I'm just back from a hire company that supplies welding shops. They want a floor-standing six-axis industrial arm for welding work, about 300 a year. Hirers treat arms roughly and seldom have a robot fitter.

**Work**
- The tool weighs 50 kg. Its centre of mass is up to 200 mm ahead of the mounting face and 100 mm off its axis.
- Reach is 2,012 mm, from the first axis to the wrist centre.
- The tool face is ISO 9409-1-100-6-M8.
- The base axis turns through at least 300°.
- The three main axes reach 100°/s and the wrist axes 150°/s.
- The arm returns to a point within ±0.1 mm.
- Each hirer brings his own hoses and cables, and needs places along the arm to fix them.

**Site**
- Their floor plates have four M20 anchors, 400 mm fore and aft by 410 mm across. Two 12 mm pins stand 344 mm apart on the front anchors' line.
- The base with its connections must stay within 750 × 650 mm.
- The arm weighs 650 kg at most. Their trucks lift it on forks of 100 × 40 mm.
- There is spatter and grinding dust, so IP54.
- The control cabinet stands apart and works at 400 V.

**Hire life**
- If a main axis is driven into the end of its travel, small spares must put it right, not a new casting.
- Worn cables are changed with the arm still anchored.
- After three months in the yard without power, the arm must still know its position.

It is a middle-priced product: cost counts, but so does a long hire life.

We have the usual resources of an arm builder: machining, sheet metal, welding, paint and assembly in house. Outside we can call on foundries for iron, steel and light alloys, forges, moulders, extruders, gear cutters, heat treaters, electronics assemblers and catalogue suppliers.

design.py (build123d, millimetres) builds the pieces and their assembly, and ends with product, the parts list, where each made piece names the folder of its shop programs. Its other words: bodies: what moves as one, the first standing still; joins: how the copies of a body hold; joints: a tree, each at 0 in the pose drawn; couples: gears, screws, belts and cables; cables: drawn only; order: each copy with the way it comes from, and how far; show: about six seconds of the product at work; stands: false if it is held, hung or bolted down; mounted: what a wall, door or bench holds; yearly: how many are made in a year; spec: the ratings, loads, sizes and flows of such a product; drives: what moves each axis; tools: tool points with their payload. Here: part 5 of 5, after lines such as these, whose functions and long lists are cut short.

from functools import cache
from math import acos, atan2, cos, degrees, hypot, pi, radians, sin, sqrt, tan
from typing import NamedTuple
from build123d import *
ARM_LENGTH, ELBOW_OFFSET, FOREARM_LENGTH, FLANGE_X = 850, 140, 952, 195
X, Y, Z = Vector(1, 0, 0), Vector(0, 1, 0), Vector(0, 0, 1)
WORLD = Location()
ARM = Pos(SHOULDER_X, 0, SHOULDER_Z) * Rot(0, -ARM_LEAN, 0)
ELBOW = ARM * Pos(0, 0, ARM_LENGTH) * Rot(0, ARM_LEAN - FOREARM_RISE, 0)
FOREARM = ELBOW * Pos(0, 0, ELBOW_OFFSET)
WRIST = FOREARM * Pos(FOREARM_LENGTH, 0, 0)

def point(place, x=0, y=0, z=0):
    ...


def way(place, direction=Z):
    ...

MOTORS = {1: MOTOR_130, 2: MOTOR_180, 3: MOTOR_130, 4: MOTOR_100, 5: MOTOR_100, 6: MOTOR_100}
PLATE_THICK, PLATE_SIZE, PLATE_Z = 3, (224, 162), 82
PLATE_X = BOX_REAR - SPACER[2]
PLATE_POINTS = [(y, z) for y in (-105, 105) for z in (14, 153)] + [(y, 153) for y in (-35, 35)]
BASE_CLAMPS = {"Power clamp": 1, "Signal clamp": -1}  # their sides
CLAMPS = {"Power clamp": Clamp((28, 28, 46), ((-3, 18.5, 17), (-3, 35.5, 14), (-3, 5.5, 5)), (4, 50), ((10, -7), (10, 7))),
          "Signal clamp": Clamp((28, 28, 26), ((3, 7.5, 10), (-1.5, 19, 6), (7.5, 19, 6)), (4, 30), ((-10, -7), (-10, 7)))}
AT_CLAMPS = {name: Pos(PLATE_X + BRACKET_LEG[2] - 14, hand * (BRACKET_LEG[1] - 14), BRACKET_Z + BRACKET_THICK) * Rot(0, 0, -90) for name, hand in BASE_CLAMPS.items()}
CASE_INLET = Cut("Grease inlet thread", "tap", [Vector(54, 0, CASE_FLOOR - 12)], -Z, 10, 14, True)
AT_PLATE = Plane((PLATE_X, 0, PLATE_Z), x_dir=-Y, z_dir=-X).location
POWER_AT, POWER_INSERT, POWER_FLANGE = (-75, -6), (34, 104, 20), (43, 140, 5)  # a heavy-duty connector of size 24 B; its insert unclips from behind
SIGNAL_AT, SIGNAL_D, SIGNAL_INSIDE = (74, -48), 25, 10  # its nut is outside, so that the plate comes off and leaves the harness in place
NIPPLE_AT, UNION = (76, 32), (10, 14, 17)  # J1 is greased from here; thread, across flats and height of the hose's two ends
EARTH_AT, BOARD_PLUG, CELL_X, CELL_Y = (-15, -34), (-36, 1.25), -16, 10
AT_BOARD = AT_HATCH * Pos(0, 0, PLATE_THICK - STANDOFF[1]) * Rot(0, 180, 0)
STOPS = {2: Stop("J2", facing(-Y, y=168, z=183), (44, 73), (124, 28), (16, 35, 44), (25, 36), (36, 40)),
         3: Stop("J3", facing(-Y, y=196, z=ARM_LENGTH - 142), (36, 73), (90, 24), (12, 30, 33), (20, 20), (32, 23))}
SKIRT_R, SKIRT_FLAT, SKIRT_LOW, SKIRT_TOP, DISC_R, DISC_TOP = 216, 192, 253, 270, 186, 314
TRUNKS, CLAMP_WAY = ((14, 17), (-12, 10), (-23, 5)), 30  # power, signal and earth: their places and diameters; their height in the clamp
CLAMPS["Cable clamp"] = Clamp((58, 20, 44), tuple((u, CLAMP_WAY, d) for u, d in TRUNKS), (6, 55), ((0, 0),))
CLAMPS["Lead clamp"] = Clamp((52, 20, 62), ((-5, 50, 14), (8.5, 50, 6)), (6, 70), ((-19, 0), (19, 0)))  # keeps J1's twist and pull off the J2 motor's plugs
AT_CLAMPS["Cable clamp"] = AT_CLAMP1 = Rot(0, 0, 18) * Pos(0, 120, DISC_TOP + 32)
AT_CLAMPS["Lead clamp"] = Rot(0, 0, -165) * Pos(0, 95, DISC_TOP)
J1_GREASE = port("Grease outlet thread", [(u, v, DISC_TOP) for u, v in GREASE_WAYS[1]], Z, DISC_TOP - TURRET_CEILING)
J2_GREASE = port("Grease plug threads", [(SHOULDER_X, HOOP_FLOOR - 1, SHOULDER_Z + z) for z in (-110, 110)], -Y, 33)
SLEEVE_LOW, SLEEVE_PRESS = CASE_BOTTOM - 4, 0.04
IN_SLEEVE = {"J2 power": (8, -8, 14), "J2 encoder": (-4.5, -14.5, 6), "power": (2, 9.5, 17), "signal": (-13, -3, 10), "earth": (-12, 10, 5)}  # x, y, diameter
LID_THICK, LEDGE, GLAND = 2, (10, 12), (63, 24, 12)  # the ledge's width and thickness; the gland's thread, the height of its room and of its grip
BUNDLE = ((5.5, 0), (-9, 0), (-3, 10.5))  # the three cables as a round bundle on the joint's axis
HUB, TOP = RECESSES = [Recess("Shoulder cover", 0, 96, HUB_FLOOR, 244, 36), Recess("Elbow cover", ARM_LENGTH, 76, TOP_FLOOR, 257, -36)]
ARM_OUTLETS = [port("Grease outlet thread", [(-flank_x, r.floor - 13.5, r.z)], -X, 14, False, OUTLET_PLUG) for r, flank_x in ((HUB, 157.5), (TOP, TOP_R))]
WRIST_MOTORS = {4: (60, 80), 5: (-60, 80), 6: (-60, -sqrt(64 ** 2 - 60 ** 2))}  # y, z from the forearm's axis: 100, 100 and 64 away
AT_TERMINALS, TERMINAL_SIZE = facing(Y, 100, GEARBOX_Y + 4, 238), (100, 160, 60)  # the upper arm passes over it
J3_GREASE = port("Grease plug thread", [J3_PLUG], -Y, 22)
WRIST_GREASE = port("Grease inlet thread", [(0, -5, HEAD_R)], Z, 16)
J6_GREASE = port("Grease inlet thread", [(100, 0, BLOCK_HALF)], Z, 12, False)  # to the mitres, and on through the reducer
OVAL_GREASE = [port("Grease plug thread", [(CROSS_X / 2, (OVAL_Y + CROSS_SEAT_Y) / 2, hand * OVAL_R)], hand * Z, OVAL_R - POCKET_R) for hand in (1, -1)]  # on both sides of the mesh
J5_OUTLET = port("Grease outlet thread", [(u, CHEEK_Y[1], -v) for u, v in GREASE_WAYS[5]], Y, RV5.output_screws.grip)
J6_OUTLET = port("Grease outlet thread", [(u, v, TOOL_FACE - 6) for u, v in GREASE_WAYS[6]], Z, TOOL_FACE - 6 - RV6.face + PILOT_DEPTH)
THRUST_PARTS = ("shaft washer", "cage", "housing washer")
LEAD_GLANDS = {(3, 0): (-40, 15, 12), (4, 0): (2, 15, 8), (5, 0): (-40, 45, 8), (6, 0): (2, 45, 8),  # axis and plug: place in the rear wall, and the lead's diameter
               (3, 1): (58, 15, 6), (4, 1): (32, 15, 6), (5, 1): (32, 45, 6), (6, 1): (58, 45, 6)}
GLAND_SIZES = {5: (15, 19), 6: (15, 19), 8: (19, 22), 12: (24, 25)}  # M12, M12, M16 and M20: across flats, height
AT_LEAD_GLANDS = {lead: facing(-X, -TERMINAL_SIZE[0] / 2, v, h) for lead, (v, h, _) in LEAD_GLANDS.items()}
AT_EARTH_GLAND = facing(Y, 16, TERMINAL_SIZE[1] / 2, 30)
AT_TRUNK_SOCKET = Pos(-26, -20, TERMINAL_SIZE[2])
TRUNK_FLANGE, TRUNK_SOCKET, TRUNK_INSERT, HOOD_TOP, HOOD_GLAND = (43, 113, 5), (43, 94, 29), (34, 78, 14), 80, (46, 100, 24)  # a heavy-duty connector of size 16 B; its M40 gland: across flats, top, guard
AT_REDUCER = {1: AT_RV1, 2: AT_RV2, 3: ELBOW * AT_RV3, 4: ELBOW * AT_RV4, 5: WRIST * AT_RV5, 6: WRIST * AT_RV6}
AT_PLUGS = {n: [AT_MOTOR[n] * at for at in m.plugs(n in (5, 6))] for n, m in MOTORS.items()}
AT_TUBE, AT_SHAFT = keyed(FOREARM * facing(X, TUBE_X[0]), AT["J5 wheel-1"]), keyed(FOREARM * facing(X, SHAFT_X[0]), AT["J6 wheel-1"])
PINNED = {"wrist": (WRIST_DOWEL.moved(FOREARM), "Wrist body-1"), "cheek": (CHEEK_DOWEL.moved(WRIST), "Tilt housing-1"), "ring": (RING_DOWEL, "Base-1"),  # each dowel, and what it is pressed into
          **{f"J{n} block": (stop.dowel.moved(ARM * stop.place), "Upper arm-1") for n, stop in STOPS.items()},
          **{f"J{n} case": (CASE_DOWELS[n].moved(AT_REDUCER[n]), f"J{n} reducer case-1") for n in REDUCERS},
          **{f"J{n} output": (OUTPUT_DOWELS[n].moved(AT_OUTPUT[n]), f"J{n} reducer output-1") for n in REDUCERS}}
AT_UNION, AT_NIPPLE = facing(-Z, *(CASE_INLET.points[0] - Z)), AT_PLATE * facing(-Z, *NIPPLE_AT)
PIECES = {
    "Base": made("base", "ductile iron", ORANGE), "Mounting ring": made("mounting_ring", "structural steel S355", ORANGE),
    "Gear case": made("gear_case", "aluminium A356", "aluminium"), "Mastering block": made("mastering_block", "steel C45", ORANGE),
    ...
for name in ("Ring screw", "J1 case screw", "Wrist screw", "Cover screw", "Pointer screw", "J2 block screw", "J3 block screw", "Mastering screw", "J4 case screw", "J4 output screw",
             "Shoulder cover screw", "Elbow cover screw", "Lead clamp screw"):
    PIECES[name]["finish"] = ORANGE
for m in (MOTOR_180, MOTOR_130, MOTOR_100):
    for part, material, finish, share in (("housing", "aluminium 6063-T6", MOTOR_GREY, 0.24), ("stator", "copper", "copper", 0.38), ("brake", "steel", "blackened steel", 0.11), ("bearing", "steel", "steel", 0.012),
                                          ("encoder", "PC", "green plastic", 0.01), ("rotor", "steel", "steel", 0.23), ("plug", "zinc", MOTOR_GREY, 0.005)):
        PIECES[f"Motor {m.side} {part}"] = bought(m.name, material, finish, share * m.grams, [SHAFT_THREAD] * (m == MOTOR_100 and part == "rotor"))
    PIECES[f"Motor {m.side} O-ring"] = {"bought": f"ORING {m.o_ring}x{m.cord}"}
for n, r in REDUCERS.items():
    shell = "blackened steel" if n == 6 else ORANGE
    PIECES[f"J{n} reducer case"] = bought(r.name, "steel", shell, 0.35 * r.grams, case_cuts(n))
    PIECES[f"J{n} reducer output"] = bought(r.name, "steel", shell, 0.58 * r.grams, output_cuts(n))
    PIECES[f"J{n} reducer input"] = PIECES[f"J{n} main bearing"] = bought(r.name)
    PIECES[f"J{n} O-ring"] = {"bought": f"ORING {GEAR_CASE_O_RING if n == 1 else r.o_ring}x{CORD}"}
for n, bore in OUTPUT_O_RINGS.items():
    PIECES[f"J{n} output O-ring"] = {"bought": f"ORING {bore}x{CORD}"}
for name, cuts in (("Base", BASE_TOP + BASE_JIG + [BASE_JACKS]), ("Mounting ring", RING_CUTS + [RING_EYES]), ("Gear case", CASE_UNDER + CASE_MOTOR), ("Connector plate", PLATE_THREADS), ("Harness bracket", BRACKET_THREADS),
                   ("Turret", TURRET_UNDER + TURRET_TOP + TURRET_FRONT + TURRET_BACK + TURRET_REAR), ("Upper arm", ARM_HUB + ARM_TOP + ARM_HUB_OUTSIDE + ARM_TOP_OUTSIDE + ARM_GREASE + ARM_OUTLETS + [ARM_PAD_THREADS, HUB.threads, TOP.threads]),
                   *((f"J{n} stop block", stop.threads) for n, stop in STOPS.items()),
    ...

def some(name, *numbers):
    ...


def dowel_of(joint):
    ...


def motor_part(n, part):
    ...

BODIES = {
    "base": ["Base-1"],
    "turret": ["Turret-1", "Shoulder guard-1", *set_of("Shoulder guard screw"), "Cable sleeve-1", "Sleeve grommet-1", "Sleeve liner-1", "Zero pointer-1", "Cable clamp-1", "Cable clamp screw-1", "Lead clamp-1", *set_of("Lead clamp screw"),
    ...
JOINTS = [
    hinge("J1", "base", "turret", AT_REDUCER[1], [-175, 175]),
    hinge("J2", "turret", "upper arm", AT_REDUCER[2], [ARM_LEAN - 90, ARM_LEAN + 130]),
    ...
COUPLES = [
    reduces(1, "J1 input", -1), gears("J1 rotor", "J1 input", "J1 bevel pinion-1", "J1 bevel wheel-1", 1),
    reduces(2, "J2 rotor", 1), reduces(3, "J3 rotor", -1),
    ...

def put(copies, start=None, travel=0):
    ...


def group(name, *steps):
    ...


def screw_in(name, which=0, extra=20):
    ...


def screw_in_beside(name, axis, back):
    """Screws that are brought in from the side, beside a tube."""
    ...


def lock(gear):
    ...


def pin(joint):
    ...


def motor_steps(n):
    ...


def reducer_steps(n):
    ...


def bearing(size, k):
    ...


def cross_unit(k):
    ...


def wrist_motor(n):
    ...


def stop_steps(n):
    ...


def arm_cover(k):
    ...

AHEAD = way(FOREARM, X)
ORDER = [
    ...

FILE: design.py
    group("rear plate", put("Connector plate-1"), screw_in("Earth screw"), put("Earth washer-1", -X, 20), put("Earth nut-1", -X, 20), put("Power socket-1", -X, 30), screw_in("Socket screw"),
          put("Signal socket-1", X, 30), put("Signal socket nut-1", -X, 30), put("Grease nipple-1", X, 30), put("Nipple nut-1", -X, 25),
          put("Plate gasket-1", X, 30), put(some("Plate spacer", *range(1, len(PLATE_POINTS) + 1)), X, 10),
          put("Harness bracket-1", X, 30), screw_in("Bracket screw"), put(["Power clamp-1", "Signal clamp-1"], Z, 10), screw_in("Power clamp screw"), screw_in("Signal clamp screw")),
    put("@rear plate", -X, 100), screw_in("Plate screw"),
    group("battery cover", put("Battery cover-1"), put(some("Standoff", 1, 2, 3, 4), -X, 20), put("Battery board-1", X, 20), screw_in("Board screw"), put("Battery gasket-1", X, 40)),
    put("@battery cover", -X, 40), screw_in("Battery cover screw"),
    group("J2 reducer", *reducer_steps(2)), put("@J2 reducer", Y, 100), screw_in("J2 case screw"),
    group("J2 motor", *motor_steps(2)), put("@J2 motor", -Y, 130), screw_in("J2 motor screw", extra=260),
    group("upper arm", put("Upper arm-1"), *stop_steps(2), *stop_steps(3), put(some("Grease plug", 5, 6, 7, 8), Y, 160), put(some("Outlet plug", 1, 2), way(ARM, -X), 25)),
    put("@upper arm", Y, 130), screw_in("J2 output screw", extra=140), *arm_cover(1),
    # the wrist, on the bench
    group("input cartridge", put("Input cartridge-1"), put("Cartridge seal-1", AHEAD, 30)),
    group("shaft bush", put("Shaft bush-1"), put("Bush O-ring-1", -AHEAD, 10), put("Bush O-ring-2", AHEAD, 10)),
    group("drive shaft", put("Drive shaft-1"), put("Shaft key short-1", way(AT_SHAFT, X), 10), put("J6 mitre gear-4", AHEAD, 30), lock("J6 mitre gear-4"),
          put("J6 gear shim-2", -AHEAD, 850), put([f"Thrust bearing {part}-1" for part in THRUST_PARTS], -AHEAD, 850)),
    # Each 6906 is pressed on by its inner ring alone, and over one short seat at a time.
    group("drive shafts", put("Drive tube-1"), put("@shaft bush", AHEAD, 420), put("Needle bearing-1", -AHEAD, 20), put("Needle bearing-2", AHEAD, 70), put("Needle bearing-3", AHEAD, 20), put("Shaft collar-1", AHEAD, 170),
          put(bearing(6906, 2), AHEAD, 150), put("@input cartridge", AHEAD, 150), put(bearing(6906, 1), AHEAD, 40),
          put("Tube key short-1", way(AT_TUBE, X), 10), put("J5 mitre pinion-1", AHEAD, 30), lock("J5 mitre pinion-1"), lock("Shaft collar-1"), put("@drive shaft", AHEAD, 870)),
    group("J5 reducer", *reducer_steps(5), put("J5 wheel shim-1", -Y, 30), put("J5 mitre wheel-1", -Y, 30), lock("J5 mitre wheel-1")),
    group("J6 reducer", *reducer_steps(6), put("J6 gear shim-1", -AHEAD, 30), put("J6 mitre gear-1", -AHEAD, 30), lock("J6 mitre gear-1")),
    cross_unit(1), cross_unit(2),
    group("tilt housing", put("Tilt housing-1"), put("J5 seal-1", Y, 120), put("@J6 reducer", AHEAD, 100), screw_in("J6 case screw"), put("Tool flange-1", AHEAD, 20), screw_in("J6 output screw"),
          put("Grease plug-14", AHEAD, 20), put(some("Grease plug", 11, 12), way(WRIST), 20), put("Grease plug-13", -way(WRIST), 20),
          put("@cross unit 1", -Y, 90), screw_in("Cartridge screw", 0), pin("cheek"), put("Zero pointer-3", -Y, 20), screw_in("Pointer screw", 2)),
    group("wrist", put("Wrist body-1"), put("Seal ring-1", -Y, 30), put("Grease plug-9", way(WRIST), 20), put("Cartridge O-ring-1", -AHEAD, 20), put("@drive shafts", -AHEAD, 160), screw_in("Input cartridge screw"), pin("wrist"),
          put("@J5 reducer", Y, 50), screw_in("J5 case screw"),
          put("@tilt housing", -Y, 150), put(bearing(6812, 1), -Y, 50), put("Cheek-1", Y, 50), screw_in("J5 output screw"), screw_in("Cheek screw"), put("Grease plug-10", Y, 20), put("@cross unit 2", -Y, 90), screw_in("Cartridge screw", 1),
          put("Transfer gear-1", -Y, 30), put("Transfer gear-2", -Y, 30), put(some("End washer", 1, 2), -Y, 20), screw_in("Gear end screw", 0), screw_in("Gear end screw", 1),
          put("Cover gasket-1", -Y, 10), put("Oval cover-1", -Y, 10), screw_in("Cover screw")),
    group("J4 reducer", *reducer_steps(4), put("J4 wheel-1", -AHEAD, 40), lock("J4 wheel-1")),
    group("forearm", put("Forearm-1"), put("@wrist", AHEAD, 730), *screw_in_beside("Wrist screw", FOREARM, 60), put(bearing(6906, 3), -AHEAD, 190), put("Root seal-1", -AHEAD, 180),
          put("@J4 reducer", -AHEAD, 180), *screw_in_beside("J4 output screw", FOREARM, 60),
          put("Tube key long-1", way(AT_TUBE, X), 10), put("J5 wheel-1", -AHEAD, 80), lock("J5 wheel-1"), put("Thrust washer-1", -AHEAD, 50),
          put("Shaft key long-1", way(AT_SHAFT, X), 10), put("J6 wheel-1", -AHEAD, 50), lock("J6 wheel-1"), put(bearing(6001, 5), -AHEAD, 20)),
    *(wrist_motor(n) for n in WRIST_MOTORS),
    group("J3 reducer", *reducer_steps(3)), group("J3 motor", *motor_steps(3)),
    group("elbow", put("Elbow housing-1"), put("@J3 reducer", Y, 140), screw_in("J3 case screw"), put("@forearm", AHEAD, 130), *screw_in_beside("J4 case screw", FOREARM, 110),
          *(step for n in WRIST_MOTORS for step in (put(f"@J{n} motor", -AHEAD, 110), screw_in(f"J{n} motor screw", extra=170))),
          put("@J3 motor", -Y, 200), screw_in("J3 motor screw", extra=220), put(["Grease plug-4", *some("Filler plug", 1, 2)], -Y, 60),
          put(["Terminal box-1", "Trunk plug-1"], Y, 20), screw_in("Terminal box screw", extra=50), put("Earth washer-2", Y, 50), screw_in("Elbow earth screw", extra=50), put("Zero pointer-2", -Y, 40), screw_in("Pointer screw", 1, 40)),
    put("@elbow", -Y, 120), screw_in("J3 output screw", extra=120), *arm_cover(2),
    put("Shoulder guard-1", Y, 60), screw_in("Shoulder guard screw"), put("Elbow guard-1", way(ELBOW), 60), screw_in("Elbow guard screw"),
]


BEND = 3.1  # a cable's radius, per diameter

def cable(d, *corners, finish="black rubber"):
    """A cable through rounded corners (body, point, radius); without a radius it bends as tightly as it may. Where a corner names two bodies, its bend passes from the one to the other."""
    points, through = [Vector(p) for _, p, _ in corners], []
    ways = [(b - a).normalized() for a, b in zip(points, points[1:])]
    for (body, _, radius), p, before, after in zip(corners[1:-1], points[1:], ways, ways[1:]):
        first, second = (body, body) if isinstance(body, str) else body
        turn = before.get_angle(after)
        lead = max((radius or BEND * d) * tan(radians(turn) / 2), 3)
        through += [(first, p - before * lead, before), (second, p + after * lead, after)] if turn > 1 else [(first, p, after)]
    through = [(corners[0][0], points[0], ways[0]), *through, (corners[-1][0], points[-1], ways[-1])]
    return {"d": d, "finish": finish, "through": [[body, tuple(p), tuple(direction)] for body, p, direction in through]}


def on(body, frame, *points, radius=0):
    return [(body, point(frame, *p), radius) for p in points]


def plug_end(body, n, k, run):
    """The last corner of a lead, and its end in the plug."""
    d = MOTORS[n].plug
    return on(body, AT_PLUGS[n][k], (0, 1.5 * d, 2 * d + run), (0, 1.5 * d, 2 * d))


def from_power_socket(y, z, run=30):
    return on("base", WORLD, *[(PLATE_X + POWER_INSERT[2] + x, y, z) for x in (0, run)])


def from_signal_socket(y, z, run=30):
    return on("base", WORLD, *[(PLATE_X + SIGNAL_INSIDE + x, y - SIGNAL_AT[0], PLATE_Z + SIGNAL_AT[1] + z) for x in (0, run)])


def through_clamp(name, k, before=24, after=30):
    u, v, _ = CLAMPS[name].ways[k]
    return on("base" if name in BASE_CLAMPS else "turret", AT_CLAMPS[name], (u, -before, v), (u, after, v))


def up_the_sleeve(name, low, high):
    x, y, _ = IN_SLEEVE[name]
    return on("base", WORLD, (x, y, low), (x, y, SLEEVE_LOW + 12)) + on("turret", WORLD, (x, y, DISC_TOP - 10), (x, y, high))


# Outside the arm the bundle comes in on the J2 axis and leaves on the J3 axis, through bend guards, in wide loops that keep their length and twist along the whole of it.
LOOP_Y, LOOP_R, CLAMP_Z, LEAD_Z = (394, 385), 85, AT_CLAMP1.position.Z + CLAMP_WAY, DISC_TOP + CLAMPS["Lead clamp"].ways[0][1]
LOOP_BOW = [(-130, 70), (-110, 250)]  # x, z on the elbow: the J3 loop bows to the rear, beyond the arm's far face


def in_gland(recess, k, y):
    return point(ARM * recess.gland, *BUNDLE[k], y - recess.seat - LID_THICK)


def to_the_shoulder(k):
    """From the clamp on the turret, in a loop to the gland on the J2 axis."""
    u = TRUNKS[k][0]
    out = LOOP_Y[0] + u
    return [*through_clamp("Cable clamp", k), *on("turret", WORLD, (u - 60, out, CLAMP_Z + 1.9 * u), radius=LOOP_R), (("turret", "upper arm"), in_gland(HUB, k, out), LOOP_R)]


def to_the_elbow(k):
    """From the gland on the J3 axis, beside the bundle's middle line, to the plug on the terminal box."""
    plug = point(AT_TERMINALS * AT_TRUNK_SOCKET, z=HOOD_GLAND[1])
    middle = [point(ELBOW, *p) for p in [(0, TOP.seat, 0), *((x, LOOP_Y[1], z) for x, z in [(0, 0), *LOOP_BOW, (plug.X, plug.Z)]), plug]]
    ways, p, corners = [(b - a).normalized() for a, b in zip(middle, middle[1:])], in_gland(TOP, k, TOP.seat), []
    for corner, before, after in zip(middle[1:], ways, ways[1:] + ways[-1:]):
        p = p + before * ((corner - p).dot(before + after) / before.dot(before + after))
        corners.append(("elbow" if corners else ("upper arm", "elbow"), p, LOOP_R - 10))
    return corners


def trunk(k, start):
    u, d = BUNDLE[k][0], TRUNKS[k][1]
    low, high = (r.seat + LID_THICK + GLAND[1] - BEND * TRUNKS[0][1] for r in RECESSES)
    beam = on("upper arm", ARM, (u, low, 0), (u, low, 100), (2 * u, 258, 290), (0, 258 + 2 * u, 455), (-2 * u, 258, 620), (-u, high, 765), (-u, high, ARM_LENGTH))
    return cable(d, *start, *to_the_shoulder(k), *beam, *to_the_elbow(k))


def to_earth_screw(recess):
    """From a gland down to the lug under the earth screw beside it."""
    toward = recess.earth_z / abs(recess.earth_z)
    return [("upper arm", in_gland(recess, 2, recess.floor + 5), 0), *on("upper arm", ARM, (TRUNKS[2][0], recess.floor + 5, recess.z + recess.earth_z - 6 * toward))]


def motor_lead(n, k, out, run, *corners):
    """From the terminal box to a plug of one of the elbow's motors."""
    d = LEAD_GLANDS[n, k][2]
    return cable(d, *on("elbow", ELBOW * AT_TERMINALS * AT_LEAD_GLANDS[n, k], (0, 0, GLAND_SIZES[d][1]), (0, 0, out)), *on("elbow", ELBOW, *corners), *plug_end("elbow", n, k, run))


# Power socket: six amplifier outputs of 400 V, six brake outputs (24 V, 1 A each, one return, on 16 A poles), and earth.
#   J2, 17 A rated and 45 A peak: 70 A poles; lead of 14 (4 x 4 and 2 x 1 mm2) through the sleeve.
#   J1, 12 and 33 A: 40 A poles; lead of 12 (4 x 2.5 and 2 x 1 mm2).
#   J3, 12 and 33 A: 40 A poles; 4 x 2.5 mm2 of the trunk of 17; 40 A poles of the trunk plug; lead of 12.
#   J4 to J6, 5 and 13 A: 16 A poles; 9 x 1 mm2 of the trunk, beside 5 x 0.5 for the four brakes; 16 A poles of the trunk plug; a lead of 8 (4 x 0.75 and 2 x 0.5 mm2) to each.
#   Each lead has an earth core, which also earths the link that carries its motor. Earth wires of 6 mm2 join the rear plate, the upper arm and the elbow.
# Signal socket: six encoder inputs (5 V, 0.2 A each, serial), and the motors' thermal protectors in series.
#   J1 and J2: a lead of 6 each. J3 to J6: trunk of 10 to the trunk plug's screened module, then a lead of 6 to each.
# Battery board: two fused lithium thionyl chloride cells of 3.6 V, which give the encoders' backup cores 3.3 V at 1 mA, at the signal socket.
# What passes a joint is torsion cable for 360 degrees a metre, laid untwisted at mid-range: J1 asks 220 of it, J2 175 and J3 205 (220, 240 and 265 from the pose as drawn).
# The J1 motor's leads lie slack, so that it can be drawn back to reach its plugs.
# The last of the list is no cable but J1's grease hose, which stays inside the base
EARTH_D, EARTH_GREEN = TRUNKS[2][1], "green plastic"
CABLES = [
    cable(12, *from_power_socket(80, 78), *on("base", WORLD, (-230, 80, 70), (-140, 86, 70), (-50, 128, 92), (150, 110, 80), (150, -110, 58), (-60, -126, 57), (-140, -89, 56.4)), *plug_end("base", 1, 0, 60)),
    cable(6, *from_signal_socket(-5, 6, 8), *through_clamp("Signal clamp", 2, 20), *on("base", WORLD, (-200, -78, 41), (-60, -84, 44), (20, -100, 90), (-50, -128, 104), (-140, -89, 88)), *plug_end("base", 1, 1, 80)),
    cable(14, *from_power_socket(83, 50.5, 10), *through_clamp("Power clamp", 1), *on("base", WORLD, (-150, 86, 46), (90, 116, 38)), *up_the_sleeve("J2 power", 20, LEAD_Z),
          *through_clamp("Lead clamp", 0, after=56), *plug_end("turret", 2, 0, 62)),
    cable(6, *from_signal_socket(3, 4, 8), *through_clamp("Signal clamp", 1, 20), *on("base", WORLD, (-200, -72, 30), (-4, -84, 28)), *up_the_sleeve("J2 encoder", 36, LEAD_Z),
          *through_clamp("Lead clamp", 1, after=74), *on("turret", WORLD, (190, -120, 385)), *plug_end("turret", 2, 1, 60)),
    trunk(0, [*from_power_socket(83, 33.5, 10), *through_clamp("Power clamp", 0), *on("base", WORLD, (-150, 88, 20), (-75, 126, 16), (2, 126, 15)), *up_the_sleeve("power", 15, CLAMP_Z)]),
    trunk(1, [*from_signal_socket(-4, -5, 8), *through_clamp("Signal clamp", 0, 20), *on("base", WORLD, (-150, -89, 17), (-13, -112, 14)), *up_the_sleeve("signal", 16, CLAMP_Z)]),
    motor_lead(3, 0, 174, 40, (-104, 40, 112), (-84, -40, -30), (-44, -58, -84)), motor_lead(3, 1, 152, 66, (-86, 57, 130), (-74, -14, -40), (-42, -36, -78)),
    motor_lead(4, 0, 36, 16), motor_lead(4, 1, 36, 16),
    motor_lead(5, 0, 194, 45), motor_lead(5, 1, 182, 33), motor_lead(6, 0, 206, 57), motor_lead(6, 1, 194, 45),
    cable(3, *on("base", AT_BOARD, (BOARD_PLUG[0], 0, 8), (BOARD_PLUG[0], 0, 21)), *on("base", WORLD, (-340, -40, 50), (-341, -62, 32)), *from_signal_socket(8, -3, 12)[:1]),
    cable(EARTH_D, *on("base", AT_PLATE, (EARTH_AT[0], EARTH_AT[1] + 6, -3), (EARTH_AT[0], -10, -3)), *on("base", WORLD, (PLATE_X + 12, -POWER_AT[0] - POWER_INSERT[0] / 2, 72)), finish=EARTH_GREEN),
    cable(EARTH_D, *on("base", AT_PLATE, (EARTH_AT[0] - 6, EARTH_AT[1], -3)), *on("base", WORLD, (PLATE_X + 12, 36, 46), (PLATE_X + 14, 50, 20), (PLATE_X + 16, 84, 20)), *through_clamp("Power clamp", 2),
          *on("base", WORLD, (-220, 70, 12), (-130, 72, 12), (-22, 72, 28)), *up_the_sleeve("earth", 34, 352), *to_the_shoulder(2), *to_earth_screw(HUB), finish=EARTH_GREEN),
    cable(EARTH_D, *to_earth_screw(TOP)[::-1], *to_the_elbow(2), finish=EARTH_GREEN),
    cable(EARTH_D, *on("elbow", ELBOW * AT_TERMINALS * AT_EARTH_GLAND, (0, 0, GLAND_SIZES[EARTH_D][1]), (0, 0, 40)), *on("elbow", ELBOW * AT_TERMINALS, (61, 120, 3), (61, 96, 3)), finish=EARTH_GREEN),
    cable(8, *on("base", AT_NIPPLE, (0, 0, UNION[2]), (0, 0, 240)), *on("base", WORLD, (-50, -92, 122), (54, -92, 118), (54, -84, 28)), *on("base", AT_UNION, (0, 0, UNION[2] + 28), (0, 0, UNION[2])), finish="white plastic"),
]


def drive(n, rated, peak, speed, **more):
    return {"joint": f"J{n}", "by": [motor_part(n, "stator"), motor_part(n, "rotor")], "rated": rated, "peak": peak, "speed": speed, "brake": True, **more}


def greased(frame, inlet, outlet_frame, outlet):
    """From the inner end of one plug's hole, through a reducer, to that of another."""
    ends = [point(at, *(cut.points[0] - cut.axis * max(cut.depth - 3, cut.d + 0.5))) for at, cut in ((frame, inlet), (outlet_frame, outlet))]
    return {"of": "grease", "bar": 0.3, "in": tuple(ends[0]), "out": tuple(ends[1]), "bore": 2}


product = {
    "name": "Six-axis industrial arm, 50 kg, 2012 mm",
    "yearly": 300,
    "pieces": PIECES,
    "bodies": BODIES,
    "joins": [["Cable sleeve-1", "Turret-1", "press"], ["Shaft seal-1", "Gear case-1", "press"], ["Root seal-1", "Forearm-1", "press"], ["Cartridge seal-1", "Input cartridge-1", "press"],
              ["Sleeve grommet-1", "Cable sleeve-1", "press"], ["Sleeve liner-1", "Cable sleeve-1", "press"],
              *([f"J{n} buffer-{k}", f"J{n} buffer core-{k}", "press"] for n in STOPS for k in (1, 2)),
              *([dowel_of(joint), seat_in, "press"] for joint, (_, seat_in) in PINNED.items()),
              *([copy, "Battery cover-1", "press"] for copy in some("Standoff", 1, 2, 3, 4)), *([copy, "Drive tube-1", "press"] for copy in some("Needle bearing", 1, 2, 3) + some("Bush O-ring", 1, 2)),
              *([f"Bearing 6001 outer-{k}", seat_in, "press"] for k, seat_in in enumerate(["Cross cartridge-1"] * 2 + ["Cross cartridge-2"] * 2, 1)),
              ["J5 seal-1", "Tilt housing-1", "press"], ["Seal ring-1", "Wrist body-1", "press"], ["Bearing 6812 inner-1", "Wrist body-1", "press"],
              *([copy, "Drive tube-1", "press"] for copy in some("Bearing 6906 inner", 1, 2, 3)),
              ["Bearing 6001 inner-5", "Drive shaft-1", "press"]],  # a push fit on the h6 bar, set in retaining compound
    "joints": JOINTS,
    "couples": COUPLES,
    "drives": [drive(1, 1900, 4900, 140), drive(2, 3100, 7800, 120), drive(3, 1480, 4000, 130), drive(4, 300, 680, 215), drive(5, 245, 610, 220, **{"with": "J4"}),
               drive(6, 170, 430, 320, **{"with": "J5"})],  # its motor turns with J4 as well
    "tools": [{"on": "Tool flange-1", "at": tuple(point(WRIST, FLANGE_X)), "payload_kg": 50}],
    "cables": CABLES,
    "order": ORDER,
    "show": [{"move": {"J1": -40, "J2": 55, "J3": 30, "J5": 65}, "seconds": 1.5},
             {"move": {"J1": -15, "J2": 62, "J3": 18, "J4": 35, "J6": 90}, "seconds": 1.5, "steady": True},
             {"move": {"J1": 60, "J2": 20, "J3": 10, "J4": -60, "J5": -55, "J6": -280}, "seconds": 1.8},
             {"move": {f"J{n}": 0 for n in MOTORS}, "seconds": 1.4}],
    "stands": False,
    "mounted": ["Base-1"],
    "spec": {"grams": 559000, "volts": 400, "ip": 54, "mates": [["Tool flange-1", "PCD 100"]],
             "flows": [greased(WORLD, CASE_INLET, WORLD, J1_GREASE), greased(WORLD, J2_GREASE, ARM, ARM_OUTLETS[0]), greased(ELBOW, J3_GREASE, ARM, ARM_OUTLETS[1]),
                       greased(WRIST, WRIST_GREASE, WRIST, J5_OUTLET), greased(WRIST, J6_GREASE, AT_REDUCER[6], J6_OUTLET), greased(WRIST, OVAL_GREASE[0], WRIST, OVAL_GREASE[1])]},
}
